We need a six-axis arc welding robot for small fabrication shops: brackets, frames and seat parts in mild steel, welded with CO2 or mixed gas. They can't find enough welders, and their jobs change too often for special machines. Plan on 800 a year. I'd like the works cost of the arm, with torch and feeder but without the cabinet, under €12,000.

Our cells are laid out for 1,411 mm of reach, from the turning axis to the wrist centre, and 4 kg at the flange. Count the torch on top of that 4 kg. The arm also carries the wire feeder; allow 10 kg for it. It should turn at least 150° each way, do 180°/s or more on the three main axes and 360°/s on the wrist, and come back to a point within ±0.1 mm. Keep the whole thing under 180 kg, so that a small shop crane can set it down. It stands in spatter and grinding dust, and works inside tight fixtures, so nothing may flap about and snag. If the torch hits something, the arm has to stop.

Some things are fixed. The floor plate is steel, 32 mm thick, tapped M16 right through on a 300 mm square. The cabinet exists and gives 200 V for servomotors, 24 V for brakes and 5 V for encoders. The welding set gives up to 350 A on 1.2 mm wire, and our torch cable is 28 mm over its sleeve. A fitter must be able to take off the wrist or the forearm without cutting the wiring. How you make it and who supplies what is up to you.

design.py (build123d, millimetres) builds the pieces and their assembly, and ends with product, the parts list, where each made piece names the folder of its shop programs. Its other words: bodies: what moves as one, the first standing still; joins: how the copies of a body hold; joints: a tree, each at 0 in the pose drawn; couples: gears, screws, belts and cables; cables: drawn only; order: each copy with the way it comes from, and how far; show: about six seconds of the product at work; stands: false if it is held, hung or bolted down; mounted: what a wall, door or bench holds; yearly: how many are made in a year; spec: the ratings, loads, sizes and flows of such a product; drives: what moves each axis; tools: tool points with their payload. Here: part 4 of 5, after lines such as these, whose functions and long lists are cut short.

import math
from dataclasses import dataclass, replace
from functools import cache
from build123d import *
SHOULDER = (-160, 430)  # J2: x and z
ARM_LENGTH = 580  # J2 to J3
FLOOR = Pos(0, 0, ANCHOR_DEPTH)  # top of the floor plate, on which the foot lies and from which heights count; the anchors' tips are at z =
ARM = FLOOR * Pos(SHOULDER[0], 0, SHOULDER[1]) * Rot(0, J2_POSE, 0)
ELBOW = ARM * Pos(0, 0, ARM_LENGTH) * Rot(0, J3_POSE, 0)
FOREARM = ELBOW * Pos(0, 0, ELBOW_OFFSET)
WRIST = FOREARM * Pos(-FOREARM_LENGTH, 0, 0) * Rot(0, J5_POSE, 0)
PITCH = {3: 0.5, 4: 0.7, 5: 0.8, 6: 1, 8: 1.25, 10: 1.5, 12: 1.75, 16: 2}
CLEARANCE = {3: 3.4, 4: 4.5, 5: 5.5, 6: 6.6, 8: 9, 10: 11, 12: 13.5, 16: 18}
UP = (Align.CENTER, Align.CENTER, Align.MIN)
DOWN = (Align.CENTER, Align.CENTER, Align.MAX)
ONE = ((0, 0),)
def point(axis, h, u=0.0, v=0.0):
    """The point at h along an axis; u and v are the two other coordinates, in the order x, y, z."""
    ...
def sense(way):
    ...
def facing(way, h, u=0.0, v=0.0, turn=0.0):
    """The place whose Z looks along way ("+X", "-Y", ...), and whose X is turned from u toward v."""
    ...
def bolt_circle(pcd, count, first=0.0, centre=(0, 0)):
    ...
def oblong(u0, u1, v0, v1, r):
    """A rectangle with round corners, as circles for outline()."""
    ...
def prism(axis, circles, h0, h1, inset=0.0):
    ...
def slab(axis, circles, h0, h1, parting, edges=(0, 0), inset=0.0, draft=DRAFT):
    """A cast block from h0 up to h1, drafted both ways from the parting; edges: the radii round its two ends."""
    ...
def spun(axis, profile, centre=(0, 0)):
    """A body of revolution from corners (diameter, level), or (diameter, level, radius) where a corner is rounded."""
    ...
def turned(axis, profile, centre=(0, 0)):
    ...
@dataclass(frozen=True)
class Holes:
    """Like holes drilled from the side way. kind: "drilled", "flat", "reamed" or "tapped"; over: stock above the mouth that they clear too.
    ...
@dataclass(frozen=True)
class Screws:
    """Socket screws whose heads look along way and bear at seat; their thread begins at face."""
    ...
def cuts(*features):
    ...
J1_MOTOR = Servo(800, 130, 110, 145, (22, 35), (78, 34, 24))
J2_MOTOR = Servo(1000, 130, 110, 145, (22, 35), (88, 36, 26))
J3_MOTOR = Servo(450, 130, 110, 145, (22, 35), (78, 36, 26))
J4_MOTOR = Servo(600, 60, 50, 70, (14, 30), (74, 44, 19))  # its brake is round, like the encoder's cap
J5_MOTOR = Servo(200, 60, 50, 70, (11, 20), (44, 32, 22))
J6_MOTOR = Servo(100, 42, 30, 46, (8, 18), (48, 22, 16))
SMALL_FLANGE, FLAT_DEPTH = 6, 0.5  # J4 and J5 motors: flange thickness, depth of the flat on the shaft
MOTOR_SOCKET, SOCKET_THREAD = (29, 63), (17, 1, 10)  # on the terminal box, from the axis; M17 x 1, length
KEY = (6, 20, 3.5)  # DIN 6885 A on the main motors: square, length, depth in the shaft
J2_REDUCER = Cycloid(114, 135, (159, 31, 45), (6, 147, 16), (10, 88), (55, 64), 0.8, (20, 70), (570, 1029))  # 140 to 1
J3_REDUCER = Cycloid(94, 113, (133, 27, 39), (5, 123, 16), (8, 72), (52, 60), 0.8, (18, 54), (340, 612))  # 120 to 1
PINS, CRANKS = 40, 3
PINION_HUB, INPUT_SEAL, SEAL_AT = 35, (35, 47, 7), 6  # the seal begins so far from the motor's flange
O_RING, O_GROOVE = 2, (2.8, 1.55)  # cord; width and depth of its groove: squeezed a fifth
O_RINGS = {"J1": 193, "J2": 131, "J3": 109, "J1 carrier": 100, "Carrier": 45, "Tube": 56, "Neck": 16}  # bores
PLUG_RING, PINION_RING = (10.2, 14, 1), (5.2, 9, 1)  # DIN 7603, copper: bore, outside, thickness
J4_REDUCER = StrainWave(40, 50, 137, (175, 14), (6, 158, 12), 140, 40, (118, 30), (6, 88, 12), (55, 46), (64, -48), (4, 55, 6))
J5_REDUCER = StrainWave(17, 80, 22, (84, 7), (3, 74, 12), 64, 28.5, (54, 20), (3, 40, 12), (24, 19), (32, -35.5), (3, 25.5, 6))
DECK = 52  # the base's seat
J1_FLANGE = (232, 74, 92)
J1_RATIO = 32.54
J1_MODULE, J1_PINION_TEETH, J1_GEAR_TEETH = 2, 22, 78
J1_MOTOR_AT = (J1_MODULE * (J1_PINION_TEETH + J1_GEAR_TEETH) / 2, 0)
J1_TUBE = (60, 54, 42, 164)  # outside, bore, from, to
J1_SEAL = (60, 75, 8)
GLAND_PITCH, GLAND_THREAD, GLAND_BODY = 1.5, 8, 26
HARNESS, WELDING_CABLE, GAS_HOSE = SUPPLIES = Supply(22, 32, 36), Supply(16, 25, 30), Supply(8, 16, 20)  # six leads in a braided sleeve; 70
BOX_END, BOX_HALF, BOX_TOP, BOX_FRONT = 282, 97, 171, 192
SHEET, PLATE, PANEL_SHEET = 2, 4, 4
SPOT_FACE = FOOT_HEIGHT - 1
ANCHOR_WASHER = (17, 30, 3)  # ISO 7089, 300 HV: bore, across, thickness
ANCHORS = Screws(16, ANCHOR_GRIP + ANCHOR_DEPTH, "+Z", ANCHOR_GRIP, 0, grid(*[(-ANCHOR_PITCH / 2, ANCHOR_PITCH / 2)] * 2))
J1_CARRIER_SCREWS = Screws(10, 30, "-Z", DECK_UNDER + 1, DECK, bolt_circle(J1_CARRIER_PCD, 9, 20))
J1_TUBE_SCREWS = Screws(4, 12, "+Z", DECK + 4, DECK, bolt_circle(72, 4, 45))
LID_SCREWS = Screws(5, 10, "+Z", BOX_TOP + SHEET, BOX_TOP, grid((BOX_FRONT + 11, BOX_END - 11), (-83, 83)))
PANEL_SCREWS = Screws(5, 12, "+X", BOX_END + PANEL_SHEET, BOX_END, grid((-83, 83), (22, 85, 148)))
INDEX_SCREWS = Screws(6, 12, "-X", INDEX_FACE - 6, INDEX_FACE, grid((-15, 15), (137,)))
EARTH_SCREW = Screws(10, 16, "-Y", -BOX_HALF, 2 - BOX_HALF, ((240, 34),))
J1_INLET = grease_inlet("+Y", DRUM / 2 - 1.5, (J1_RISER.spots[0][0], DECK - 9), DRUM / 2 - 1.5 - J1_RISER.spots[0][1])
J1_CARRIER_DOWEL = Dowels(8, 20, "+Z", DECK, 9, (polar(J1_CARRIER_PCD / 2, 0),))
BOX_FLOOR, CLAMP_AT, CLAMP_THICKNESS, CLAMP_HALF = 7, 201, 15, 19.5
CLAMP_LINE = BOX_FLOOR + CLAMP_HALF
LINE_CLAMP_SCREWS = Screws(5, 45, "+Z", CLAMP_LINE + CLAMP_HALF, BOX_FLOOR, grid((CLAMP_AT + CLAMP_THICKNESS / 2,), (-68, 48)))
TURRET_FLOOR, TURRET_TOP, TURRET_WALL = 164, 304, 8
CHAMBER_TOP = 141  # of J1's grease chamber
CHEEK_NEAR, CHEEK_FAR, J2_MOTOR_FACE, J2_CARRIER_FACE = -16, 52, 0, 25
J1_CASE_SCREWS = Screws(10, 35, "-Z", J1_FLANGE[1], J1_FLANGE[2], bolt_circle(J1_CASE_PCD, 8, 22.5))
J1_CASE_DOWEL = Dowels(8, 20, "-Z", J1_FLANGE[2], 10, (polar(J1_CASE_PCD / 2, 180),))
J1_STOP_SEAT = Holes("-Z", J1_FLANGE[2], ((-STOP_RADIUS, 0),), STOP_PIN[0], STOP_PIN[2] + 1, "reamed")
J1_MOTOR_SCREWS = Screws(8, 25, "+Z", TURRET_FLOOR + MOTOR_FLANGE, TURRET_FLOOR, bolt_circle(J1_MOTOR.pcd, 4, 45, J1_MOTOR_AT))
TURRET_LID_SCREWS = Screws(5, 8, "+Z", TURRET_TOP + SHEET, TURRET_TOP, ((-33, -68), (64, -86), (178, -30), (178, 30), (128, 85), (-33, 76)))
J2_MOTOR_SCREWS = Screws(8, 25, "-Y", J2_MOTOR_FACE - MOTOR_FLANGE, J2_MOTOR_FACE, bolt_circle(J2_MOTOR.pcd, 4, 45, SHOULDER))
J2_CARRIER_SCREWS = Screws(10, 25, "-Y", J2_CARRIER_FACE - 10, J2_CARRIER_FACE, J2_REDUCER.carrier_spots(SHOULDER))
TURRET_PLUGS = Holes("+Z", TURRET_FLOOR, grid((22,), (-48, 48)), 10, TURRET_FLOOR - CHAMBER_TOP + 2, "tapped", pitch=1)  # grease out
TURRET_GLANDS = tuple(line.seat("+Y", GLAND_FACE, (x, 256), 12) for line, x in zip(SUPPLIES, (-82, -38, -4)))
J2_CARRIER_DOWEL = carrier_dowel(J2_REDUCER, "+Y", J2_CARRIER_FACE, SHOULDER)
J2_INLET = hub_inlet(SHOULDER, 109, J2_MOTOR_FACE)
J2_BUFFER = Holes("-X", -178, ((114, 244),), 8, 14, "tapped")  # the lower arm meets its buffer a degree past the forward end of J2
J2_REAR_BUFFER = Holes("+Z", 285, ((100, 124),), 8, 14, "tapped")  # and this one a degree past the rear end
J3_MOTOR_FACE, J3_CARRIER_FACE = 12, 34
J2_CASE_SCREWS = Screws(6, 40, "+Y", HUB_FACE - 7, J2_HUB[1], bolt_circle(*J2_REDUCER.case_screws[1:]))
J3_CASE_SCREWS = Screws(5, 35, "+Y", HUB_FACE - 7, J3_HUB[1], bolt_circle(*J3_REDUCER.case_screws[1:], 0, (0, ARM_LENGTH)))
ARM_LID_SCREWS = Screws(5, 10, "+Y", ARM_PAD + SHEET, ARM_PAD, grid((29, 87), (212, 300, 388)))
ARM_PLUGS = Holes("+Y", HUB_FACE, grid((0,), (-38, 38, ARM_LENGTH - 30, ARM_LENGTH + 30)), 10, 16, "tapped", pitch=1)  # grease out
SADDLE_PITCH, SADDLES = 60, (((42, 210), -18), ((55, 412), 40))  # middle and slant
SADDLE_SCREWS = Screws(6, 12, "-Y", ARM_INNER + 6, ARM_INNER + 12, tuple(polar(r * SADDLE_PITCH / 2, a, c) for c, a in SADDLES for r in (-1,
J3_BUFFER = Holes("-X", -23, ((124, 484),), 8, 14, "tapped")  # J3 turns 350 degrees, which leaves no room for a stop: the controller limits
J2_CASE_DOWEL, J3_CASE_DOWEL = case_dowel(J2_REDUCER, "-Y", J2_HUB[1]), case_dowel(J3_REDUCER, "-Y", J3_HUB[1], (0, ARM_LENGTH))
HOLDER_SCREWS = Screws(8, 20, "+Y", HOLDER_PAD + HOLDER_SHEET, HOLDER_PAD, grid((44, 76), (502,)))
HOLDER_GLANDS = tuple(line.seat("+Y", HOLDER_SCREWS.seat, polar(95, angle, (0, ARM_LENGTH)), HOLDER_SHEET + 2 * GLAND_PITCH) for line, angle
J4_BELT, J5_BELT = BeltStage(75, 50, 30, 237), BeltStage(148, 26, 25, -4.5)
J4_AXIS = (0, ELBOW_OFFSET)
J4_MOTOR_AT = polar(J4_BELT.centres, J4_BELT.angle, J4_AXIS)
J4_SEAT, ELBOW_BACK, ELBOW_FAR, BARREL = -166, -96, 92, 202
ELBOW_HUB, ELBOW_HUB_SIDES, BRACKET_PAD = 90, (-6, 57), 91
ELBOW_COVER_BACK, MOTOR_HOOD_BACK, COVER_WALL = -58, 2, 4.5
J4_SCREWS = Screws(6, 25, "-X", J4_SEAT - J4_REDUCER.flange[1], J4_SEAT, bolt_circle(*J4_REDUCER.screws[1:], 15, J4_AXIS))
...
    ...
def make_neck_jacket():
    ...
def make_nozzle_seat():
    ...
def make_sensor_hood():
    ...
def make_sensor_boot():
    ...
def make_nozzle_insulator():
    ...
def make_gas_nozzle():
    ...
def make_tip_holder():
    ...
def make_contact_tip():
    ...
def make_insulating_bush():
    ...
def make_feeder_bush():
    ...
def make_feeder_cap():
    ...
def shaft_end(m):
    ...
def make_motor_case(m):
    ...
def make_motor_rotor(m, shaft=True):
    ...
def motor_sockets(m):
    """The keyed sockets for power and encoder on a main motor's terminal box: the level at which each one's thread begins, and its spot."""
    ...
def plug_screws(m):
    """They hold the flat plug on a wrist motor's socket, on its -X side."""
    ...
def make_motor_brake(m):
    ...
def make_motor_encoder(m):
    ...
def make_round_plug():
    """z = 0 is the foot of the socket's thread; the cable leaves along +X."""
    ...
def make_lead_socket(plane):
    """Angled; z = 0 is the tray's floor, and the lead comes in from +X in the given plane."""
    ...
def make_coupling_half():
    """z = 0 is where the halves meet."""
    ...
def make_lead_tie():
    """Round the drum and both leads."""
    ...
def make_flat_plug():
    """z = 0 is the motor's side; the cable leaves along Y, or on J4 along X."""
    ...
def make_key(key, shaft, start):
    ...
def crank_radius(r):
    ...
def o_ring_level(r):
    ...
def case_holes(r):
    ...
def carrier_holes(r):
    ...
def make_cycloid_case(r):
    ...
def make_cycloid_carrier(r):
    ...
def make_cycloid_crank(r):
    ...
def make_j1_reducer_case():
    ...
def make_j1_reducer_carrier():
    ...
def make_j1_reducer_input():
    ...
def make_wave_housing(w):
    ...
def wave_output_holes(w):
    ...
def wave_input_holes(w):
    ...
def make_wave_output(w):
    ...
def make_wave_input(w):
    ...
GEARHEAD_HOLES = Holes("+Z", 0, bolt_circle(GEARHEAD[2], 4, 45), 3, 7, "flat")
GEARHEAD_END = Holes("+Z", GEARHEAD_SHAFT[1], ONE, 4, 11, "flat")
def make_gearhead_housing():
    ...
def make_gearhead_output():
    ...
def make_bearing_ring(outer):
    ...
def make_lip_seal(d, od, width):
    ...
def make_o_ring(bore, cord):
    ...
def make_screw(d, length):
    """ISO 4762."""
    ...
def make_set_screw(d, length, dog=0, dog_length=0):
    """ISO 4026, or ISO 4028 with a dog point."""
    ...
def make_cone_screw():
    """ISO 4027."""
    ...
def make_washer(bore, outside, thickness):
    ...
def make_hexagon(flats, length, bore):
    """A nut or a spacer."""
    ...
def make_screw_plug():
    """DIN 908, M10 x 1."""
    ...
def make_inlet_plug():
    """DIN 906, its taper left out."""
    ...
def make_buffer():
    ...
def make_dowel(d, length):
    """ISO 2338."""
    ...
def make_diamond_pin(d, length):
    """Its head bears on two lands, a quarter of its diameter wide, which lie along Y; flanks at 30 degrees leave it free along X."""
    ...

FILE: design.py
def make_locator(pins):
    shank, d = pins.thread, pins.d
    with BuildPart() as locator:
        add(turned("Z", [(0, -shank - 1), (shank, -shank - 1, 0.12 * shank), (shank, 0), (d - 0.01, 0), (d - 0.01, d, d / 10), (0, d)]))
        with BuildSketch(Plane.XY.offset(d)):
            RegularPolygon(d / 4, 6, major_radius=False)
        extrude(amount=-d / 2, mode=Mode.SUBTRACT)
    return locator.part


def make_gland(line):
    with BuildPart() as gland:
        add(make_hexagon(line.flats, 7, line.d))
        add(spun("Z", [(line.d, -GLAND_THREAD), (line.thread, -GLAND_THREAD), (line.thread, 1), (line.flats - 1, 1), (line.flats - 1, GLAND_BODY, 4), (line.d, GLAND_BODY)]))
    return gland.part


def make_grommet(d, wall):
    return drilled_round([(d, -wall), (d, 0), (d + 6, 0), (d + 6, 3, 1), (d - 5, 3), (d - 5, -wall - 1.5), (d + 1.2, -wall - 1.5), (d + 1.2, -wall)])


def make_socket(s):
    with BuildPart() as socket:
        with BuildSketch():
            RectangleRounded(s.flange, s.flange, 5)
            with GridLocations(s.pitch, s.pitch, 2, 2):
                Circle(CLEARANCE[s.screw] / 2 + 0.1, mode=Mode.SUBTRACT)
        extrude(amount=SOCKET_FLANGE)
        add(turned("Z", [(0, -16), (s.barrel, -16, 0.8), (s.barrel, SOCKET_FLANGE), (s.barrel + 3, SOCKET_FLANGE), (s.barrel + 3, 22, 1), (s.barrel - 4, 22), (s.barrel - 4, 8), (0, 8)]))
        with Locations((0, s.barrel / 2 - 2.5, 8)):  # key
            Box(3, 3, 13, align=UP)
        for ring, (count, d) in enumerate(s.contacts):
            with Locations(*[(*spot, 8) for spot in bolt_circle(s.barrel / 4.4 * ring, count)]):
                Cylinder(d / 2, 8, align=UP)
    return socket.part


UNION_TAIL = 22


def make_union(bore):
    """Bulkhead fitting, M16 x 1."""
    d, _, length = UNION_THREAD
    with BuildPart() as union:
        add(make_hexagon(22, 9, bore))
        add(turned("Z", [(bore, -UNION_TAIL), (10, -UNION_TAIL, 1), (10, -length), (d, -length, 0.6), (d, 1), (13, 1), (13, 22, 1), (bore, 22)]))
    return union.part


def make_battery():
    return drilled_round([(0, -BATTERY[1] / 2), (BATTERY[0], -BATTERY[1] / 2, 1), (BATTERY[0], BATTERY[1] / 2, 1), (0, BATTERY[1] / 2)])


def make_battery_clip():
    """A P-clip: its tail lies under z = 0 along +X."""
    r = BATTERY[0] / 2
    with BuildPart() as clip:
        with BuildSketch(Plane.XZ):
            with Locations((0, -r - 1)):
                Circle(r + 1)
            with Locations((12, -1)):
                Rectangle(24, 2)
            with Locations((0, -r - 1)):
                Circle(r, mode=Mode.SUBTRACT)
        extrude(amount=6, both=True)
        with Locations((17, 0, 0)):
            Hole(CLEARANCE[5] / 2)
    return clip.part


def clip_middle(d):
    """Of a P-clip's eye: from its screw, and above its seat."""
    return d / 2 + 6.5, d / 2 + 1


def make_lead_clip(d):
    """A P-clip: its tail lies on z = 0, with the screw at the origin and the lead along Y on the +X side."""
    with BuildPart() as clip:
        with BuildSketch(Plane.XZ):
            with Locations(clip_middle(d)):
                Circle(d / 2 + 1)
            with Locations((-4.5, 0)):
                Rectangle(clip_middle(d)[0] + 4.5, CLIP_TAIL, align=Align.MIN)
            with Locations(clip_middle(d)):
                Circle(d / 2, mode=Mode.SUBTRACT)
        extrude(amount=4.5, both=True)
        Hole(CLEARANCE[LEAD_CLIP_SCREWS.d] / 2)
    return clip.part


SENSOR_HOLES = (HOOD_SCREWS.tapped(), Holes("-Y", -SENSOR_NOSE[0] / 2, ((0, NECK_PIN),), CONE_SCREW[0], 11, "flat"), Holes("-Y", NECK_CLAMP.face, NECK_CLAMP.spots, NECK_CLAMP.d, 16, "flat"))
SENSOR_STUB, SENSOR_SOCKET = -150, (14.5, -176, -160)  # inside the flange: where the torch cable ends; the switch's socket: x, from, to

def make_shock_sensor():
    (body, low), (nose, end), seat = SENSOR_BODY, SENSOR_NOSE, SENSOR_SCREWS.seat + 2
    bore = NECK_TUBE[0] + 0.03
    groove = [(2 * bore - d, z) for d, z in o_groove(bore, NECK_RING)]
    with BuildPart() as sensor:
        add(turned("Z", [(8, SENSOR_STUB), (24, SENSOR_STUB, 1), (24, SENSOR_TOP), (SENSOR_FLANGE[0], SENSOR_TOP), (*SENSOR_FLANGE, 1.5), (body + 2, SENSOR_FLANGE[1]), (body + 2, SENSOR_WAIST + 2), (body - 3, SENSOR_WAIST),
                         (body, SENSOR_WAIST - 3), (body, low, 4), (nose, low), (nose, end, 1), (bore, end, 1), *groove, (bore, NECK_START), (8, NECK_START)]))
        add(prism("Z", (SWITCH_CAP[:3],), SWITCH_CAP[3], SENSOR_TOP - 6))
        add(prism("Z", ((SENSOR_SOCKET[0], 0, 3),), *SENSOR_SOCKET[1:]))
        for holes in (Holes("-Z", low, SENSOR_SCREWS.spots, BUSH_CUP + 0.5, seat - low, "flat"), Holes("-Z", seat, SENSOR_SCREWS.spots, BUSH_HOLE, 6), Holes("+Z", SENSOR_TOP, FLANGE_DOWELS.spots, 4.05, 6, "flat"),
                      NECK_CLAMP.sunk(-nose / 2), NECK_CLAMP.clear(0), *SENSOR_HOLES):
            add(holes.solids(), mode=Mode.SUBTRACT)
        with Locations((nose / 2, 0, NECK_PIN - 5)):  # the slit, and the cross cut that frees the clamp's jaws
            Box(nose, 2 * NECK_CLAMP.face, nose, align=DOWN, mode=Mode.SUBTRACT)
            Box(nose, nose, 1, align=DOWN, mode=Mode.SUBTRACT)
    return sensor.part


def make_gas_orifice():
    return drilled_round([(14, 50, 0.5), (14, 61), (16.8, 61), (16.8, INSULATOR_END, 0.5), (10.1, INSULATOR_END), (10.1, 60.5), (11.6, 60.5), (11.6, 53), (10.1, 53), (10.1, 50)],
                         Holes("+X", 8, GAS_PORTS.spots, 2.5, 16), Holes("+Y", 8, ((0, 56),), 2.5, 16))


FEEDER_NOSE, FEEDER_BACK, FEEDER_SIDE, FEED_MOTOR = 14, 166, 42, (-57, (112, 172), (-2, 236))  # y of the motor's line, and its two ends
FEEDER_TERMINAL = (BRACKET_GLANDS[1].spots[0], 140)  # takes the welding cable from below, straight above its gland: place, level


def make_feeder_body():
    """The four-roll drive, whose wire runs on the line of J4, with its motor."""
    y, (x0, z0), (x1, z1) = FEED_MOTOR
    with BuildPart() as body:
        with Locations(Location(Plane((x0, y, z0), x_dir=(0, 1, 0), z_dir=(x1 - x0, 0, z1 - z0)))):
            add(turned("Z", [(0, -6), (62, -6, 3), (62, 70), (0, 70)]))
            add(slab("Z", oblong(-34, 34, -33, 33, 14), 66, math.dist((x0, z0), (x1, z1)) + 22, 66, (3, 9)))
        add(prism("Y", oblong(52, 80, 196, 218, 4), y, 0))
        add(prism("Z", oblong(86, 170, -50, 44, 6), FEEDER_FOOT, FEEDER_FOOT + 14))
        add(slab("Y", oblong(48, FEEDER_BACK, FEEDER_FOOT + 10, 226, 12), -18, FEEDER_SIDE, -18, (0, 6)))
        add(turned("X", [(0, FEEDER_NOSE), (34, FEEDER_NOSE, 2), (34, 36), (42, 36, 1), (42, 60), (18, 60), (18, FEEDER_BACK + 18, 2), (0, FEEDER_BACK + 18)], J4_AXIS))
        (x, y), level = FEEDER_TERMINAL
        add(prism("Z", oblong(x - 11, x + 11, 30, y + 11, 5), level, level + 20))
        for x in (80, 134):  # pressure handles
            add(turned("Z", [(0, 220), (10, 220), (10, 228), (20, 228, 1), (20, 242, 3), (0, 242)], (x, 24)))
        add([make_feeder_gearbox(), *cuts(FEEDER_SCREWS.tapped())], mode=Mode.SUBTRACT)
    return body.part


@cache
def make_feeder_gearbox():
    with BuildPart() as gearbox:
        add(slab("Y", ((106, 124, 9), (158, 123, 9), (168, 198, 9), (146, 214, 9), (116, 200, 9)), -66, -18, -18, (4, 0)))
        add(turned("Y", [(0, -60), (50, -60), (50, -70, 2), (22, -70), (22, -74, 1), (0, -74)], (138, 160)))
        for spot in ((112, 130), (154, 130), (160, 196), (124, 198)):
            add(turned("Y", [(0, -60), (8, -60), (8, -69, 0.6), (0, -69)], spot))
        add(prism("Y", oblong(66, 108, 150, 160, 4), -44, -18))
        add(turned("Z", [(0, 106), (30, 106, 3), (30, 156, 3), (0, 156)], (62, -48)))  # gas valve
    return gearbox.part


# ================================================================ where the drives sit
J1_DRIVE = FLOOR * facing("-Z", TURRET_FLOOR, *J1_MOTOR_AT, turn=180)
J1_INPUT = FLOOR * Rot(0, 0, 180 / J1_GEAR_TEETH)
J2_DRIVE, J2_CARRIER, J2_CASE = FLOOR * facing("+Y", J2_MOTOR_FACE, *SHOULDER), FLOOR * facing("+Y", J2_CARRIER_FACE, *SHOULDER), ARM * facing("+Y", J2_CARRIER_FACE)
J3_DRIVE, J3_CARRIER, J3_CASE = ELBOW * facing("+Y", J3_MOTOR_FACE), ELBOW * facing("+Y", J3_CARRIER_FACE), ARM * facing("+Y", J3_CARRIER_FACE, 0, ARM_LENGTH)
J1_STATOR, J2_STATOR, J3_STATOR = J1_DRIVE * Rot(0, 0, -90), J2_DRIVE, J3_DRIVE * Rot(0, 0, -90)

J4_UNIT, J4_INPUT = (ELBOW * facing("-X", J4_SEAT, *J4_AXIS, turn) for turn in (0, J4_BELT.angle))
J4_WHEEL = ELBOW * facing("+X", J4_SEAT - J4_REDUCER.end[1], *J4_AXIS, J4_BELT.angle)
J4_DRIVE = ELBOW * facing("-X", ELBOW_BACK + PLATE, *J4_MOTOR_AT, J4_BELT.angle)
J5_UNIT, J5_INPUT = (FOREARM * facing("-Y", J5_SEAT, *J5_AXIS, turn) for turn in (0, J5_BELT.angle))
J5_WHEEL = FOREARM * facing("+Y", J5_SEAT - J5_REDUCER.end[1], *J5_AXIS, J5_BELT.angle)
J5_DRIVE, J5_STATOR = (FOREARM * facing("+Y", J5_MOTOR_FACE, *J5_MOTOR_AT, turn) for turn in (J5_BELT.angle, 0))
J6_GEARHEAD = WRIST * facing("-Z", GEARHEAD_FACE, *J6_MOTOR_AT)
J6_SHAFT, J6_DRIVE = J6_GEARHEAD * Rot(0, 0, 180 / J6_PINION_TEETH + J6_TAKE_UP / 2), J6_GEARHEAD * Pos(0, 0, -GEARHEAD[3])
J6_STATOR = J6_DRIVE * Rot(0, 0, 180)
ROUND_PLUGS = [[stator * facing("-Z", level, *spot, turn) for level, spot in motor_sockets(m)] for stator, m, turn in ((J1_STATOR, J1_MOTOR, 90), (J2_STATOR, J2_MOTOR, 45), (J3_STATOR, J3_MOTOR, 45))]
FLAT_PLUGS = [stator * facing("-X", plug_screws(m).face, 0, plug_screws(m).spots[0][1]) for stator, m in ((J4_DRIVE, J4_MOTOR), (J5_STATOR, J5_MOTOR), (J6_STATOR, J6_MOTOR))]
GLANDS = [[FLOOR * turret.places()[0], ARM * holder.places()[0], ELBOW * bracket.places()[0]] for turret, holder, bracket in zip(TURRET_GLANDS, HOLDER_GLANDS, BRACKET_GLANDS)]
LEAD_CLIPS = [FOREARM * facing("+Y", CLIP_PAD, *spot, -90) for spot in LEAD_CLIP_SCREWS.spots]
COUPLING_PLACE = LEAD_CLIPS[2] * facing("-Y", 11, *clip_middle(COUPLING[0]))
LEAD_PLUGS = [ELBOW * facing("+X", ELBOW_COVER_BACK, *spot, 70) for spot in LEAD_SOCKETS]
INLETS = [FLOOR * J1_INLET[0].places()[0], FLOOR * J2_INLET[0].places()[0], ELBOW * J3_INLET[0].places()[0]]
CLAMP_HALVES = [FLOOR, FLOOR * Pos(2 * CLAMP_AT + CLAMP_THICKNESS, 0, 2 * CLAMP_LINE) * Rot(0, 180, 0)]
CONE_SCREW_PLACE = WRIST * SEAT_PILOT.places()[0] * Pos(0, 0, CONE_SCREW[1] - (NECK_SEAT - CONE_SCREW[2]) / 2)
END_WASHER = (4.3, 12, 1)  # ISO 7093, on the J6 pinion
BOARD_PLACE = FLOOR * Pos(*BOARD_AT, BOX_TOP - BOARD_GAP) * Rot(0, 180, 0)


def crank_places(carrier, reducer):
    """Each with its teeth in mesh with the pinion's."""
    pinion, crank = reducer.teeth
    return [carrier * Rot(0, 0, a) * Pos(crank_radius(reducer), 0) * Rot(0, 0, (180 + a * pinion) / crank) for a in range(0, 360, 360 // CRANKS)]


def belt_place(wheel, p):
    return wheel * Pos(0, 0, p.z + PULLEY_FACE / 2)


def end_screw(p):
    return Screws(5, p.screw, "+Z", p.end + p.ring, SHAFT_LENGTH, ONE)


GUIDE_SET_SCREWS = [FOREARM * radial(GUIDE_SCREW_AT, a, GUIDE_GROOVE[0] / 2 + DOG_SCREW[1]) for a in GUIDE_ANGLES]
SCREWED = {  # what each set of screws holds: the body that it moves with, the frame that it is drawn in, the screws
    "J1 carrier": ("base", FLOOR, J1_CARRIER_SCREWS), "J1 tube": ("base", FLOOR, J1_TUBE_SCREWS),
    "box lid": ("base", FLOOR, LID_SCREWS), "connector plate": ("base", FLOOR, PANEL_SCREWS), "power socket": ("base", FLOOR, POWER_SOCKET.screws), "signal socket": ("base", FLOOR, SIGNAL_SOCKET.screws),
    "index plate": ("base", FLOOR, INDEX_SCREWS), "earth": ("base", FLOOR, EARTH_SCREW), "spacers": ("base", FLOOR, SPACER_SCREWS),
    "line clamp": ("base", FLOOR, LINE_CLAMP_SCREWS), "board": ("base", FLOOR, BOARD_SCREWS), "battery clip": ("base", FLOOR, CLIP_SCREW),
    "J1 case": ("turret", FLOOR, J1_CASE_SCREWS), "J1 motor": ("turret", FLOOR, J1_MOTOR_SCREWS), "turret cover": ("turret", FLOOR, TURRET_LID_SCREWS),
    "centre gear": ("J1 input", J1_INPUT, CENTRE_GEAR_SCREWS), "J1 pinion": ("J1 rotor", J1_DRIVE, end_screw(J1_PINION)),
    "J2 carrier": ("turret", FLOOR, J2_CARRIER_SCREWS), "J2 motor": ("turret", FLOOR, J2_MOTOR_SCREWS), "J2 pinion": ("J2 rotor", J2_DRIVE, end_screw(J2_PINION)),
    "J2 case": ("lower arm", ARM, J2_CASE_SCREWS), "J3 case": ("lower arm", ARM, J3_CASE_SCREWS),
    "arm cover": ("lower arm", ARM, ARM_LID_SCREWS), "saddles": ("lower arm", ARM, SADDLE_SCREWS), "supply holder": ("lower arm", ARM, HOLDER_SCREWS),
    "J3 carrier": ("elbow", ELBOW, J3_CARRIER_SCREWS), "J3 motor": ("elbow", ELBOW, J3_MOTOR_SCREWS), "J3 pinion": ("J3 rotor", J3_DRIVE, end_screw(J3_PINION)),
    "J4 unit": ("elbow", ELBOW, J4_SCREWS), "J4 motor": ("elbow", J4_DRIVE, SMALL_MOTOR_SCREWS), "J4 plate": ("elbow", ELBOW, J4_PLATE_SCREWS),
    "J4 pulley": ("J4 input", J4_WHEEL, J4_DRIVEN.screws), "elbow cover": ("elbow", ELBOW, ELBOW_COVER_SCREWS), "lead tray": ("elbow", ELBOW, TRAY_SCREWS),
    "J5 socket": ("elbow", ELBOW * SOCKET_SEATS[0], SOCKET_SCREWS), "J6 socket": ("elbow", ELBOW * SOCKET_SEATS[1], SOCKET_SCREWS),
    "bracket": ("elbow", ELBOW, BRACKET_SCREWS), "feeder": ("elbow", ELBOW, FEEDER_SCREWS), "elbow blanks": ("elbow", ELBOW, ELBOW_BLANKS), "J4 plug": ("elbow", J4_DRIVE, plug_screws(J4_MOTOR)),
    "J4 flange": ("forearm", FOREARM, J4_OUTPUT_SCREWS), "J4 tube": ("forearm", FOREARM, J4_TUBE_SCREWS), "forearm": ("forearm", FOREARM, ROOT_SCREWS),
    "J5 unit": ("forearm", FOREARM, J5_SCREWS), "J5 motor": ("forearm", J5_STATOR, SMALL_MOTOR_SCREWS), "J5 plug": ("forearm", J5_STATOR, plug_screws(J5_MOTOR)), "lead clips": ("forearm", FOREARM, LEAD_CLIP_SCREWS),
    "J5 plate": ("forearm", FOREARM, J5_PLATE_SCREWS), "J5 pulley": ("J5 input", J5_WHEEL, J5_DRIVEN.screws), "forearm cover": ("forearm", FOREARM, SIDE_SCREWS),
    "wrist": ("wrist", WRIST, WRIST_SCREWS), "web cover": ("wrist", WRIST, WEB_LID_SCREWS), "motor box cover": ("wrist", WRIST, BOX_LID_SCREWS),
    "outer ring": ("wrist", WRIST, RETAINER_SCREWS), "gearhead": ("wrist", WRIST, GEARHEAD_SCREWS), "gear cover": ("wrist", WRIST, GEAR_COVER_SCREWS),
    "wrist guide": ("wrist", WRIST, GUARD_SCREWS), "J6 pinion": ("J6 pinion", J6_SHAFT, Screws(4, 10, "+Z", J6_PINION_SEAT + END_WASHER[2], GEARHEAD_SHAFT[1], ONE)),
    "pinion half": ("J6 pinion", J6_SHAFT, SPLIT_SCREWS), "J6 plug": ("wrist", J6_STATOR, plug_screws(J6_MOTOR)),
    "inner ring": ("flange", WRIST, CLAMP_SCREWS), "sensor": ("flange", WRIST, SENSOR_SCREWS), "neck": ("flange", WRIST, NECK_CLAMP),
}
DOWELLED = {  # the same for the dowels of the cycloidal reducers: diamond pins, pressed into the castings with their lands across the line to the spigot
    "J1 carrier": ("base", FLOOR, J1_CARRIER_DOWEL), "J1 case": ("turret", FLOOR, J1_CASE_DOWEL), "J2 carrier": ("turret", FLOOR, J2_CARRIER_DOWEL),
    "J2 case": ("lower arm", ARM, J2_CASE_DOWEL), "J3 case": ("lower arm", ARM, J3_CASE_DOWEL), "J3 carrier": ("elbow", ELBOW, J3_CARRIER_DOWEL),
}
PLUGGED = (("turret", FLOOR, TURRET_PLUGS), ("lower arm", ARM, ARM_PLUGS), ("wrist", WRIST, WRIST_PLUGS), ("wrist", WRIST, WRIST_PORT))


def fastener_places(table, d, length):
    return [frame * place for _, frame, s in table.values() if (s.d, s.length) == (d, length) for place in s.places()]


if __name__ == "__main__":
    saddle, plug, buffer, bush, dowel = make_harness_saddle(), make_screw_plug(), make_buffer(), make_insulating_bush(), make_dowel(FLANGE_DOWELS.d, 14)
    spacer, anchor_washer, input_seal = make_hexagon(5.5, BOARD_GAP, 3), make_washer(*ANCHOR_WASHER), make_lip_seal(*INPUT_SEAL)
    motor_key, set_screw, j2_crank, j3_crank = make_key(KEY, SHAFT_D, 9), make_set_screw(*SET_SCREW), make_cycloid_crank(J2_REDUCER), make_cycloid_crank(J3_REDUCER)
    plug_ring, pinion_ring, carrier_ring, union_nut = make_washer(*PLUG_RING), make_washer(*PINION_RING), make_o_ring(O_RINGS["Carrier"], O_RING), make_hexagon(*UNION_NUT, UNION_THREAD[0])
    dog_screw, feeder_bush, feeder_washer, feeder_cap = make_set_screw(*DOG_SCREW), make_feeder_bush(), make_washer(*FEEDER_WASHER), make_feeder_cap()
    round_plug, flat_plug, lead_clip, driver_cap = make_round_plug(), make_flat_plug(), make_lead_clip(LEAD_CLIP), make_dowel(DRIVER_WAY.d + 0.4, CAP_LENGTH)
    conduit_gland, cable_gland, hose_gland = (make_gland(line) for line in SUPPLIES)
    liner, line_clamp, inlet_plug, coupling_half = make_j1_tube_liner(), make_line_clamp(), make_inlet_plug(), make_coupling_half()
    assembly = Compound(children=[
        FLOOR * make_base(),  # Base-1
        *[FLOOR * Pos(*spot, SPOT_FACE) * anchor_washer for spot in ANCHORS.spots],  # Anchor washer
        *[FLOOR * place * make_screw(ANCHORS.d, ANCHORS.length) for place in ANCHORS.places()],  # Floor anchor
        FLOOR * facing("-Y", EARTH_SCREW.face, *EARTH_SCREW.spots[0]) * make_washer(10.5, 20, 2),  # Earth washer-1
        FLOOR * make_index_plate(),  # Index plate-1
        FLOOR * make_connector_plate(),  # Connector plate-1
        FLOOR * facing("+X", PANEL_FACE, *POWER_SOCKET.spot) * make_socket(POWER_SOCKET),  # Power socket-1

        FLOOR * facing("+X", PANEL_FACE, *SIGNAL_SOCKET.spot) * make_socket(SIGNAL_SOCKET),  # Harness socket-1
        FLOOR * facing("+X", PANEL_FACE, *UNIONS[0]) * make_union(5),  # Welding current terminal-1
        FLOOR * facing("+X", PANEL_FACE, *UNIONS[1]) * make_union(6),  # Gas union-1
        *[FLOOR * facing("-X", BOX_END, *spot) * union_nut for spot in UNIONS],  # Bulkhead nut
        FLOOR * make_box_lid(),  # Box lid-1
        *[FLOOR * Pos(*spot, BOX_TOP - BOARD_GAP) * spacer for spot in SPACER_SCREWS.spots],  # Spacer
        BOARD_PLACE * make_battery_board(),  # Battery board-1
        FLOOR * Pos(*BATTERY_AT, BOX_TOP) * make_battery_clip(),  # Battery clip-1
        FLOOR * facing("+Y", BATTERY_AT[1], BATTERY_AT[0], BOX_TOP - 1 - BATTERY[0] / 2) * make_battery(),  # Battery-1
        FLOOR * Pos(*CLIP_SCREW.spots[0], CLIP_SCREW.face - 4.7) * make_hexagon(8, 4.7, 5),  # Nut-1
        FLOOR * make_j1_cable_tube(),  # J1 cable tube-1
        *[FLOOR * facing(way, end) * liner for way, end in (("+Z", J1_TUBE[2]), ("-Z", J1_TUBE[3]))],  # J1 tube liner
        *[place * line_clamp for place in CLAMP_HALVES],  # Line clamp
        *[place * inlet_plug for place in INLETS],  # Inlet plug
        FLOOR * Pos(0, 0, TUBE_RING) * make_o_ring(O_RINGS["Tube"] + 0.5, O_RING),  # Tube O-ring-1
        FLOOR * Pos(0, 0, DECK + O_GROOVE[1] / 2) * make_o_ring(O_RINGS["J1 carrier"], O_RING),  # J1 carrier O-ring-1
        FLOOR * make_j1_reducer_carrier(),  # J1 reducer carrier-1
        FLOOR * make_j1_reducer_case(),  # J1 reducer case-1
        J1_INPUT * make_j1_reducer_input(),  # J1 reducer input-1
        J1_INPUT * make_centre_gear(),  # Centre gear-1
        FLOOR * Pos(0, 0, J1_FLANGE[2] - O_GROOVE[1] / 2) * make_o_ring(O_RINGS["J1"], O_RING),  # J1 O-ring-1
        FLOOR * make_turret(),  # Turret-1
        FLOOR * facing("-Z", CHAMBER_TOP + J1_SEAL[2]) * make_lip_seal(*J1_SEAL),  # J1 tube seal-1
        J1_STATOR * make_motor_case(J1_MOTOR),  # J1 motor stator-1
        J1_STATOR * make_motor_brake(J1_MOTOR),  # J1 motor brake-1
        J1_STATOR * make_motor_encoder(J1_MOTOR),  # J1 motor encoder-1
        J1_DRIVE * make_motor_rotor(J1_MOTOR),  # J1 motor rotor-1
        J1_DRIVE * make_j1_pinion(),  # J1 pinion-1
        *[place * motor_key for place in (J1_DRIVE, J2_DRIVE, J3_DRIVE)],  # Motor key
        FLOOR * make_turret_cover(),  # Turret cover-1
        FLOOR * facing("+Z", TURRET_TOP + SHEET, *TURRET_OUTLET) * make_grommet(OUTLET_HOLE, SHEET),  # Turret grommet-1
        *[place * conduit_gland for place in GLANDS[0]],  # Conduit gland
        *[place * cable_gland for place in GLANDS[1]],  # Welding cable gland
        *[place * hose_gland for place in GLANDS[2]],  # Hose gland
        *[power * round_plug for power, _ in ROUND_PLUGS],  # Power plug
        *[encoder * round_plug for _, encoder in ROUND_PLUGS],  # Encoder plug
        *[place * flat_plug for place in FLAT_PLUGS],  # Hybrid plug
        FLOOR * Pos(*J1_STOP_SEAT.spots[0], J1_STOP_SEAT.mouth) * make_j1_stop_pin(),  # J1 stop pin-1
        *[frame * place * buffer for frame, holes in ((FLOOR, J2_BUFFER), (ARM, J3_BUFFER), (FLOOR, J2_REAR_BUFFER)) for place in holes.places()],  # Buffer
        *[frame * place * plug_ring for _, frame, holes in PLUGGED for place in holes.places()],  # Plug ring
        *[frame * place * Pos(0, 0, PLUG_RING[2]) * plug for _, frame, holes in PLUGGED for place in holes.places()],  # Screw plug
        J2_STATOR * make_motor_case(J2_MOTOR),  # J2 motor stator-1
        J2_STATOR * make_motor_brake(J2_MOTOR),  # J2 motor brake-1
        J2_STATOR * make_motor_encoder(J2_MOTOR),  # J2 motor encoder-1
        J2_DRIVE * make_motor_rotor(J2_MOTOR),  # J2 motor rotor-1
        J2_DRIVE * make_j2_pinion(),  # J2 pinion-1
        *[place * Pos(0, 0, SEAL_AT) * input_seal for place in (J2_DRIVE, J3_DRIVE)],  # Input seal
        *[place * Pos(0, 0, p.end) * pinion_ring for place, p in ((J2_DRIVE, J2_PINION), (J3_DRIVE, J3_PINION))],  # Pinion ring
        *[place * Pos(0, 0, O_GROOVE[1] / 2) * carrier_ring for place in (J2_CARRIER, J3_CARRIER)],  # Carrier O-ring
        J2_CARRIER * make_cycloid_carrier(J2_REDUCER),  # J2 reducer carrier-1
        *[place * j2_crank for place in crank_places(J2_CARRIER, J2_REDUCER)],  # J2 reducer crank
        J2_CASE * make_cycloid_case(J2_REDUCER),  # J2 reducer case-1
        J2_CASE * Pos(0, 0, o_ring_level(J2_REDUCER)) * make_o_ring(O_RINGS["J2"] + 0.5, O_RING),  # J2 O-ring-1
        ARM * make_lower_arm(),  # Lower arm-1
        *[ARM * facing("+Y", SADDLE_SCREWS.face, *middle, slant) * saddle for middle, slant in SADDLES],  # Harness saddle
        ARM * make_arm_cover(),  # Arm cover-1
        ARM * make_supply_holder(),  # Supply holder-1
        J3_CASE * make_cycloid_case(J3_REDUCER),  # J3 reducer case-1
        J3_CASE * Pos(0, 0, o_ring_level(J3_REDUCER)) * make_o_ring(O_RINGS["J3"] + 0.5, O_RING),  # J3 O-ring-1
        J3_CARRIER * make_cycloid_carrier(J3_REDUCER),  # J3 reducer carrier-1
        *[place * j3_crank for place in crank_places(J3_CARRIER, J3_REDUCER)],  # J3 reducer crank
        J3_STATOR * make_motor_case(J3_MOTOR),  # J3 motor stator-1
        J3_STATOR * make_motor_brake(J3_MOTOR),  # J3 motor brake-1
        J3_STATOR * make_motor_encoder(J3_MOTOR),  # J3 motor encoder-1
        J3_DRIVE * make_motor_rotor(J3_MOTOR),  # J3 motor rotor-1
        J3_DRIVE * make_j3_pinion(),  # J3 pinion-1
        ELBOW * make_elbow_housing(),  # Elbow housing-1
        ELBOW * make_elbow_cover(),  # Elbow cover-1
        ELBOW * facing("+X", MOTOR_HOOD_BACK, *J4_MOTOR_AT) * make_grommet(CAP_HOLE, COVER_WALL),  # Elbow grommet-1
        ELBOW * facing("+X", ELBOW_COVER_BACK, *J4_AXIS) * make_grommet(CABLE_WAY, COVER_WALL),  # Cable way grommet-1
        J4_UNIT * make_wave_housing(J4_REDUCER),  # J4 reducer housing-1
        J4_UNIT * make_wave_output(J4_REDUCER),  # J4 reducer output-1
        *[FOREARM * place * make_locator(J4_LOCATORS) for place in J4_LOCATORS.places()],  # J4 locating pin
        FOREARM * ROOT_DOWEL.places()[0] * make_dowel(ROOT_DOWEL.d, ROOT_DOWEL.length),  # Root dowel-1
        J4_INPUT * make_wave_input(J4_REDUCER),  # J4 reducer input-1
        J4_WHEEL * make_j4_input_pulley(),  # J4 input pulley-1
        J4_DRIVE * make_j4_motor_pulley(),  # J4 motor pulley-1
        belt_place(J4_WHEEL, J4_DRIVEN) * make_belt(J4_BELT),  # J4 belt-1
        J4_DRIVE * make_motor_case(J4_MOTOR),  # J4 motor stator-1
        J4_DRIVE * make_motor_brake(J4_MOTOR),  # J4 motor brake-1
        J4_DRIVE * make_motor_encoder(J4_MOTOR),  # J4 motor encoder-1
        J4_DRIVE * make_motor_rotor(J4_MOTOR),  # J4 motor rotor-1
        J4_DRIVE * make_j4_motor_plate(),  # J4 motor plate-1
        J5_STATOR * make_motor_case(J5_MOTOR),  # Wrist motor stator-1
        J5_STATOR * make_motor_brake(J5_MOTOR),  # Wrist motor brake-1
        J5_STATOR * make_motor_encoder(J5_MOTOR),  # Wrist motor encoder-1
        J5_DRIVE * make_motor_rotor(J5_MOTOR),  # Wrist motor rotor-1
        J5_STATOR * make_motor_plate(),  # Motor plate-1
        *[place * facing("+X", p.motor.shaft[0] / 2 - FLAT_DEPTH + SET_SCREW[1], 0, p.set_screw[0]) * set_screw for place, p in ((J4_DRIVE, J4_DRIVER), (J5_DRIVE, J5_DRIVER))],  # Pulley set screw
        ELBOW * make_feeder_bracket(),  # Feeder bracket-1
        ELBOW * make_feeder_insulator(),  # Feeder insulator-1
        *[ELBOW * Pos(*spot, BRACKET_PAD) * feeder_bush for spot in FEEDER_SCREWS.spots],  # Feeder bush
        *[ELBOW * Pos(*spot, FEEDER_SCREWS.seat) * feeder_washer for spot in FEEDER_SCREWS.spots],  # Feeder washer
        *[ELBOW * Pos(*spot, BRACKET_PAD) * feeder_cap for spot in FEEDER_SCREWS.spots],  # Feeder cap
        ELBOW * make_feeder_body(),  # Wire feeder body-1
        ELBOW * make_feeder_gearbox(),  # Wire feeder gearbox-1
        FOREARM * make_j4_output_flange(),  # J4 output flange-1
        FOREARM * make_j4_cable_tube(),  # J4 cable tube-1
        FOREARM * make_lead_tie(),  # Lead tie-1
        ELBOW * make_lead_tray(),  # Lead tray-1
        ELBOW * SOCKET_SEATS[0] * make_lead_socket(LEAD_PLANES[0]),  # J5 lead socket-1
        ELBOW * SOCKET_SEATS[1] * make_lead_socket(LEAD_PLANES[1]),  # J6 lead socket-1
        LEAD_PLUGS[0] * round_plug,  # J5 lead plug-1
        LEAD_PLUGS[1] * round_plug,  # J6 lead plug-1
        FOREARM * make_forearm(),  # Forearm-1
        FOREARM * make_forearm_cover(),  # Forearm cover-1
        *[FOREARM * facing(way, x, *DRIVER_WAY.spots[0]) * driver_cap for way, x in DRIVER_CAPS],  # Access cap
        *[place * lead_clip for place in LEAD_CLIPS[:2]],  # Lead clip
        LEAD_CLIPS[2] * make_lead_clip(COUPLING[0]),  # Coupling clip-1
        COUPLING_PLACE * coupling_half,  # Coupling socket-1
        COUPLING_PLACE * Rot(180, 0, 0) * coupling_half,  # Coupling plug-1
        FOREARM * make_nose_guide(),  # Nose guide-1
        *[place * dog_screw for place in GUIDE_SET_SCREWS],  # Guide set screw
        J5_UNIT * make_wave_housing(J5_REDUCER),  # J5 reducer housing-1
        WRIST * facing("-Y", J5_SEAT) * make_wave_output(J5_REDUCER),  # J5 reducer output-1
        *[WRIST * place * make_locator(J5_LOCATORS) for place in J5_LOCATORS.places()],  # J5 locating pin
        J5_INPUT * make_wave_input(J5_REDUCER),  # J5 reducer input-1
        J5_WHEEL * make_j5_input_pulley(),  # J5 input pulley-1
        J5_DRIVE * make_j5_motor_pulley(),  # J5 motor pulley-1
        belt_place(J5_WHEEL, J5_DRIVEN) * make_belt(J5_BELT),  # J5 belt-1
        WRIST * make_wrist_body(),  # Wrist body-1
        WRIST * make_j5_cable_tube(),  # J5 cable tube-1
        WRIST * facing("+X", LEAD_BUSH[0], *LEAD_WAY.spots[0]) * make_washer(WRIST_LEAD, LEAD_WAY.d + 0.4, LEAD_BUSH[1]),  # Lead bush-1
        WRIST * make_web_cover(),  # Web cover-1
        WRIST * make_motor_box_cover(),  # Motor box cover-1
        WRIST * make_wrist_guide(),  # Wrist guide-1
        J6_STATOR * make_motor_case(J6_MOTOR),  # J6 motor stator-1
        J6_STATOR * make_motor_brake(J6_MOTOR),  # J6 motor brake-1
        J6_STATOR * make_motor_encoder(J6_MOTOR),  # J6 motor encoder-1
        J6_DRIVE * make_motor_rotor(J6_MOTOR, False),  # J6 motor rotor-1
        J6_GEARHEAD * make_gearhead_housing(),  # J6 gearhead housing-1
        J6_SHAFT * make_gearhead_output(),  # J6 gearhead output-1
        J6_SHAFT * make_key(GEARHEAD_KEY, GEARHEAD_SHAFT[0], GEARHEAD_KEY_AT),  # Gearhead key-1
        J6_SHAFT * make_j6_pinion(),  # J6 pinion-1
        J6_SHAFT * Rot(0, 0, -J6_TAKE_UP) * make_j6_pinion_half(),  # J6 pinion half-1
        J6_SHAFT * Pos(0, 0, J6_PINION_SEAT) * make_washer(*END_WASHER),  # End washer-1
        WRIST * Pos(0, 0, J6_BEARING_LOW) * make_bearing_ring(True),  # J6 bearing outer ring-1
        WRIST * Pos(0, 0, J6_BEARING_LOW) * make_bearing_ring(False),  # J6 bearing inner ring-1
        WRIST * make_outer_ring_clamp(),  # Outer ring clamp-1
        WRIST * make_inner_ring_clamp(),  # Inner ring clamp-1
        WRIST * make_hollow_flange(),  # Hollow flange-1
        WRIST * make_gear_cover(),  # Gear cover-1
        WRIST * Pos(0, 0, HOUSING_LOW - J6_SEAL[2]) * make_lip_seal(*J6_SEAL),  # Flange seal-1
        WRIST * make_torch_insulator(),  # Torch insulator-1
        *[WRIST * Pos(*spot, FLANGE_FACE - 8) * dowel for spot in FLANGE_DOWELS.spots],  # Insulating dowel
        WRIST * make_shock_sensor(),  # Shock sensor-1
        *[WRIST * Pos(*spot, SENSOR_SCREWS.seat) * bush for spot in SENSOR_SCREWS.spots],  # Insulating bush
        WRIST * make_sensor_hood(),  # Sensor hood-1
        *[WRIST * place * make_screw(HOOD_SCREWS.d, HOOD_SCREWS.length) for place in HOOD_SCREWS.places()],  # Hood screw
        WRIST * make_sensor_boot(),  # Sensor boot-1
        WRIST * make_torch_neck(),  # Torch neck-1
        WRIST * Pos(0, 0, NECK_RING) * make_o_ring(O_RINGS["Neck"] - 0.5, O_RING),  # Neck O-ring-1
        CONE_SCREW_PLACE * make_cone_screw(),  # Neck clamp screw-1
        WRIST * make_neck_sleeve(),  # Neck sleeve-1
        WRIST * make_neck_jacket(),  # Neck jacket-1
        NOZZLE * make_nozzle_seat(),  # Nozzle seat-1
        NOZZLE * make_tip_holder(),  # Tip holder-1
        NOZZLE * make_nozzle_insulator(),  # Nozzle insulator-1
        NOZZLE * make_gas_orifice(),  # Gas orifice-1
        NOZZLE * make_contact_tip(),  # Contact tip-1
        NOZZLE * make_gas_nozzle(),  # Gas nozzle-1
        *[place * make_screw(3, 5) for place in fastener_places(SCREWED, 3, 5)],  # Screw M3x5
        *[place * make_screw(3, 8) for place in fastener_places(SCREWED, 3, 8)],  # Screw M3x8
        *[place * make_screw(3, 10) for place in fastener_places(SCREWED, 3, 10)],  # Screw M3x10
        *[place * make_screw(3, 12) for place in fastener_places(SCREWED, 3, 12)],  # Screw M3x12
        *[place * make_screw(3, 14) for place in fastener_places(SCREWED, 3, 14)],  # Screw M3x14
        *[place * make_screw(3, 16) for place in fastener_places(SCREWED, 3, 16)],  # Screw M3x16
        *[place * make_screw(4, 8) for place in fastener_places(SCREWED, 4, 8)],  # Screw M4x8
        *[place * make_screw(4, 10) for place in fastener_places(SCREWED, 4, 10)],  # Screw M4x10
        *[place * make_screw(4, 12) for place in fastener_places(SCREWED, 4, 12)],  # Screw M4x12
        *[place * make_screw(4, 16) for place in fastener_places(SCREWED, 4, 16)],  # Screw M4x16
        *[place * make_screw(4, 40) for place in fastener_places(SCREWED, 4, 40)],  # Screw M4x40
        *[place * make_screw(5, 8) for place in fastener_places(SCREWED, 5, 8)],  # Screw M5x8
        *[place * make_screw(5, 10) for place in fastener_places(SCREWED, 5, 10)],  # Screw M5x10
        *[place * make_screw(5, 12) for place in fastener_places(SCREWED, 5, 12)],  # Screw M5x12
        *[place * make_screw(5, 14) for place in fastener_places(SCREWED, 5, 14)],  # Screw M5x14
        *[place * make_screw(5, 16) for place in fastener_places(SCREWED, 5, 16)],  # Screw M5x16
        *[place * make_screw(5, 20) for place in fastener_places(SCREWED, 5, 20)],  # Screw M5x20
        *[place * make_screw(5, 25) for place in fastener_places(SCREWED, 5, 25)],  # Screw M5x25
        *[place * make_screw(5, 30) for place in fastener_places(SCREWED, 5, 30)],  # Screw M5x30
        *[place * make_screw(5, 35) for place in fastener_places(SCREWED, 5, 35)],  # Screw M5x35
        *[place * make_screw(5, 45) for place in fastener_places(SCREWED, 5, 45)],  # Screw M5x45
        *[place * make_screw(5, 60) for place in fastener_places(SCREWED, 5, 60)],  # Screw M5x60
        *[place * make_screw(5, 65) for place in fastener_places(SCREWED, 5, 65)],  # Screw M5x65
        *[place * make_screw(6, 10) for place in fastener_places(SCREWED, 6, 10)],  # Screw M6x10
        *[place * make_screw(6, 12) for place in fastener_places(SCREWED, 6, 12)],  # Screw M6x12
        *[place * make_screw(6, 16) for place in fastener_places(SCREWED, 6, 16)],  # Screw M6x16
        *[place * make_screw(6, 20) for place in fastener_places(SCREWED, 6, 20)],  # Screw M6x20
        *[place * make_screw(6, 25) for place in fastener_places(SCREWED, 6, 25)],  # Screw M6x25
        *[place * make_screw(6, 40) for place in fastener_places(SCREWED, 6, 40)],  # Screw M6x40
        *[place * make_screw(8, 20) for place in fastener_places(SCREWED, 8, 20)],  # Screw M8x20
        *[place * make_screw(8, 25) for place in fastener_places(SCREWED, 8, 25)],  # Screw M8x25
        *[place * make_screw(10, 16) for place in fastener_places(SCREWED, 10, 16)],  # Screw M10x16
        *[place * make_screw(10, 25) for place in fastener_places(SCREWED, 10, 25)],  # Screw M10x25
        *[place * make_screw(10, 30) for place in fastener_places(SCREWED, 10, 30)],  # Screw M10x30
        *[place * make_screw(10, 35) for place in fastener_places(SCREWED, 10, 35)],  # Screw M10x35
        *[place * make_diamond_pin(5, 16) for place in fastener_places(DOWELLED, 5, 16)],  # Dowel 5x16
        *[place * make_diamond_pin(6, 16) for place in fastener_places(DOWELLED, 6, 16)],  # Dowel 6x16
        *[place * make_diamond_pin(8, 20) for place in fastener_places(DOWELLED, 8, 20)],  # Dowel 8x20
    ])


# ================================================================ product
def copies(name, *numbers):
    return [f"{name}-{k}" for k in numbers or (1,)]


def each(*names):
    """The first copy of each of these pieces."""
    return [f"{name}-1" for name in names]


def fastener_copies(table, prefix, key):
    s = table[key][2]
    before = sum(len(t.spots) for _, _, t in list(table.values())[:list(table).index(key)] if (t.d, t.length) == (s.d, s.length))
    return copies(f"{prefix}{s.d}x{s.length}", *range(before + 1, before + len(s.spots) + 1))


def screw_copies(key):
    return fastener_copies(SCREWED, "Screw M", key)


def dowel_copies(key):
    return fastener_copies(DOWELLED, "Dowel ", key)


def gland_copies(k):
    return [f"{name} gland-{k}" for name in GLAND_NAMES]


def plug_copies(body, name):
    owners = [owner for owner, _, holes in PLUGGED for _ in holes.spots]
    return [f"{name}-{k + 1}" for k, owner in enumerate(owners) if owner == body]


def numbers(vector):
    return [round(v, 4) for v in vector]


def at(frame, *spot):
    return numbers((frame * Pos(*spot)).position)


def toward(frame, way):
    """A direction of a link's frame, named or as a vector, in the frame of the floor."""
    return numbers((frame * Pos(point(way, sense(way)) if isinstance(way, str) else way)).position - frame.position)


def thread(d, pitch, start, end, male=False):
    return {"male": male, "d": d, "pitch": pitch, "from": numbers(start), "to": numbers(end)}


def threads(*groups):
    return [thread(h.d, h.lead, point(h.way, h.mouth, *spot), point(h.way, h.mouth - sense(h.way) * h.depth, *spot)) for h in groups for spot in h.spots]


def made(name, material, finish, **words):
    return {name: {"folder": name.lower().replace(" ", "_"), "material": material, "finish": finish, **words}}


def unit(bought, parts, finish="steel", material="steel"):
    """The parts of one bought unit: name: grams, or (grams, tapped holes ...)."""
    parts = {name: part if isinstance(part, tuple) else (part,) for name, part in parts.items()}
    return {name: {"bought": bought, "finish": finish, "material": material, "grams": grams, **({"threads": threads(*holes)} if holes else {})} for name, (grams, *holes) in parts.items()}

def servo(prefix, m, grams, bought=""):
    bought = bought or f"AC servomotor 200 V {m.watts} W, {m.frame} mm frame, with 24 V holding brake and absolute encoder"
    large = m.frame > 100
    fixed = unit(bought, {f"{prefix} stator": round(0.56 * grams), f"{prefix} brake": round(0.18 * grams), f"{prefix} encoder": round(0.05 * grams)}, BLACK)
    d, pitch, length = SOCKET_THREAD
    fixed[f"{prefix} brake"]["threads"] = [thread(d, pitch, (*spot, level), (*spot, level - length), True) for level, spot in motor_sockets(m)] if large else threads(plug_screws(m).tapped())
    return fixed | unit(bought, {f"{prefix} rotor": (round(0.21 * grams), *[shaft_end(m)] * large)})


def cycloid(joint, r, grams):
    return unit(f"two-stage cycloidal reducer {PINS * r.teeth[1] // r.teeth[0]}:1, {r.torque[0]} N m at 5 rpm, {r.torque[1]} N m peak, {r.flange[0]} mm flange, with angular contact output bearings",
                {f"{joint} reducer case": (round(0.42 * grams), case_holes(r)), f"{joint} reducer carrier": (round(0.46 * grams), carrier_holes(r)), f"{joint} reducer crank": round(0.04 * grams)})


def strain_wave(joint, w, housing, output, shaft, seals):
    bought = f"strain wave reducer, hollow unit {w.size}, {w.ratio} to 1, {w.torque} N m, bore {w.shaft[1]}, {seals} seals on the input"
    return unit(bought, {f"{joint} reducer housing": housing}, IVORY) | unit(bought, {f"{joint} reducer output": (output, wave_output_holes(w)), f"{joint} reducer input": (shaft, wave_input_holes(w))})


def rubber(bought, finish="black rubber", **words):
    return {"bought": bought, "material": "rubber NBR", "finish": finish, **words}


IVORY, BLACK, BARE, HARD = "#efe8d5 paint", "#141416 paint", "aluminium", "steel"
A356, ALLOY, CASE_STEEL, SHEET_STEEL, POM = "aluminium A356", "aluminium 6061-T6", "case-hardening steel 16MnCr5", "steel DC01", "acetal (POM)"
JACKET_STEEL = "stainless steel 304"
GEARMOTOR = f"AC servomotor 200 V {J6_MOTOR.watts} W with 24 V holding brake, absolute encoder and precision planetary reducer {GEARHEAD_RATIO}:1, backlash under 1 arcmin"
GLAND_NAMES = ("Conduit", "Welding cable", "Hose")
FEEDER = "four-roll wire feeder 24 V 80 W with encoder and gas valve"
HYBRID = {joint: f"hybrid, 250 V, 4 contacts 8 A, 2 for the brake and 6 screened for the encoder, key {key}" for joint, key in (("J5", "A"), ("J6", "B"))}
LEAD_SOCKET_M17 = thread(*SOCKET_THREAD[:2], (0, 0, ELBOW_COVER_BACK - TRAY_FLOOR), (0, 0, ELBOW_COVER_BACK - TRAY_FLOOR + SOCKET_THREAD[2]), True)
TIP_M6 = thread(TIP_THREAD.d, TIP_THREAD.lead, (0, 0, TIP_SEAT + 1.6), (0, 0, TIP_END), True)
SEAT_M18 = thread(NOZZLE_THREAD.d, NOZZLE_THREAD.lead, (0, 0, THREADS_FROM), (0, 0, SEAT_RELIEF[1]), True)
DOG_POINT = {"bought": "set screw with dog point ISO4028 M{} x {}".format(*DOG_SCREW), "material": "steel", "finish": "blackened steel",
             "threads": [thread(DOG_SCREW[0], PITCH[DOG_SCREW[0]], (0, 0, 0), (0, 0, DOG_SCREW[3] - DOG_SCREW[1]), True)]}

PIECES = {
    **made("Base", "cast iron", IVORY), **made("Turret", A356, IVORY), **made("Lower arm", A356, IVORY), **made("Elbow housing", A356, IVORY), **made("Elbow cover", A356, IVORY),
    **made("Forearm", A356, IVORY), **made("Forearm cover", A356, IVORY), **made("Wrist body", A356, IVORY), **made("Gear cover", ALLOY, IVORY),
    **made("J1 pinion", CASE_STEEL, HARD), **made("J2 pinion", CASE_STEEL, HARD), **made("J3 pinion", CASE_STEEL, HARD), **made("J6 pinion", CASE_STEEL, HARD), **made("J6 pinion half", CASE_STEEL, HARD),
    **made("Centre gear", CASE_STEEL, HARD), **made("Hollow flange", CASE_STEEL, "blackened steel"), **made("J1 cable tube", "steel C45", HARD),
    **made("J1 stop pin", "steel C45", "blackened steel"), **made("J1 tube liner", POM, "white plastic"), **made("Line clamp", POM, "black plastic"), **made("Lead tray", POM, "black plastic"),
    **made("J4 output flange", ALLOY, BARE), **made("J4 cable tube", POM, "black plastic"), **made("J5 cable tube", ALLOY, BARE),
    **made("J4 motor plate", SHEET_STEEL, "zinc steel"), **made("Supply holder", "mild steel S235", IVORY),
    **made("J4 motor pulley", ALLOY, BARE), **made("J4 input pulley", ALLOY, BARE), **made("J5 motor pulley", ALLOY, BARE), **made("J5 input pulley", ALLOY, BARE),
    **made("Inner ring clamp", "steel C45", "blackened steel"), **made("Outer ring clamp", "steel C45", "blackened steel"),
    **made("Nose guide", POM, "black plastic"), **made("Wrist guide", POM, "black plastic"),
    **made("Box lid", SHEET_STEEL, IVORY), **made("Connector plate", SHEET_STEEL, IVORY), **made("Turret cover", SHEET_STEEL, IVORY), **made("Arm cover", SHEET_STEEL, IVORY),
    **made("Web cover", SHEET_STEEL, IVORY), **made("Motor box cover", SHEET_STEEL, IVORY), **made("Feeder bracket", "mild steel S235", IVORY), **made("Motor plate", SHEET_STEEL, "zinc steel"),
    **made("Index plate", "mild steel S235", "blackened steel"), **made("Harness saddle", "mild steel S235", "zinc steel"), **made("Battery board", "FR4", "green plastic"),
    **made("Feeder insulator", POM, "black plastic"), **made("Torch insulator", "phenolic laminate", "black plastic"), **made("Insulating bush", "phenolic laminate", "black plastic"),
    **made("Sensor hood", "PA6-GF30", "black plastic"), **made("Feeder bush", "phenolic laminate", "black plastic"), **made("Sensor boot", "silicone", "black rubber"),
    **made("Torch neck", "copper", "copper", set=True), **made("Neck jacket", JACKET_STEEL, "stainless", set=True),
    **made("Nozzle seat", "brass C360", "nickel", threads=[SEAT_M18]), **made("Nozzle insulator", "PTFE", "white plastic"), **made("Gas nozzle", "copper", "nickel", threads=threads(NOZZLE_THREAD)),
    **made("Tip holder", "brass C360", "brass", threads=threads(TIP_THREAD)), **made("Contact tip", "copper", "copper", threads=[TIP_M6]),

    **servo("J1 motor", J1_MOTOR, 7600), **servo("J2 motor", J2_MOTOR, 8600), **servo("J3 motor", J3_MOTOR, 6500), **servo("J4 motor", J4_MOTOR, 2100), **servo("Wrist motor", J5_MOTOR, 1100),
    **servo("J6 motor", J6_MOTOR, 750, GEARMOTOR), **unit(GEARMOTOR, {"J6 gearhead housing": (220, GEARHEAD_HOLES), "J6 gearhead output": (110, GEARHEAD_END)}),
    **unit(f"hollow cycloidal reducer {J1_RATIO}:1, {J1_FLANGE[0]} mm flange, with angular contact output bearings",
           {"J1 reducer case": 5200, "J1 reducer carrier": (8600, J1_CARRIER_SCREWS.tapped()), "J1 reducer input": (800, CENTRE_GEAR_SCREWS.tapped())}),
    **cycloid("J2", J2_REDUCER, 6300), **cycloid("J3", J3_REDUCER, 3800), **strain_wave("J4", J4_REDUCER, 5236, 1540, 660, "non-contact"), **strain_wave("J5", J5_REDUCER, 680, 200, 120, "lip"),
    **unit("crossed roller bearing {} x {} x {}, slim, sealed on both sides".format(*J6_BEARING), {"J6 bearing outer ring": 50, "J6 bearing inner ring": 40}),
    **unit(FEEDER, {"Wire feeder body": (3600, FEEDER_SCREWS.tapped())}, BLACK, "aluminium"), **unit(FEEDER, {"Wire feeder gearbox": 900}, "#2b3a42 paint", "aluminium"),
    **unit("torch shock sensor with clamping nose, 350 A, 30 N trip, 24 V normally closed contact", {"Shock sensor": (1150, *SENSOR_HOLES)}, BLACK, "aluminium"),
    **unit(f"circular panel socket MIL-C-5015, shell {POWER_SOCKET.shell}, keyed, 500 V, 7 contacts 23 A and 40 contacts 13 A", {"Power socket": 150}, "#3d4030 paint", "aluminium"),
    **unit(f"circular panel socket MIL-C-5015, shell {SIGNAL_SOCKET.shell}, keyed, 37 contacts, 500 V 13 A", {"Harness socket": 90}, "#3d4030 paint", "aluminium"),
    **{name: {"bought": f"angled plug M17 x 1, {rating}", "material": "PA6", "finish": "black plastic", "grams": 25, "threads": [thread(*SOCKET_THREAD[:2], (0, 0, 2), (0, 0, SOCKET_THREAD[2]))]}
       for name, rating in (("Power plug", "630 V, 4 contacts 23 A and 2 for the brake, key P"), ("Encoder plug", "8 signal contacts, key E"), *[(f"{joint} lead plug", rating) for joint, rating in HYBRID.items()])},
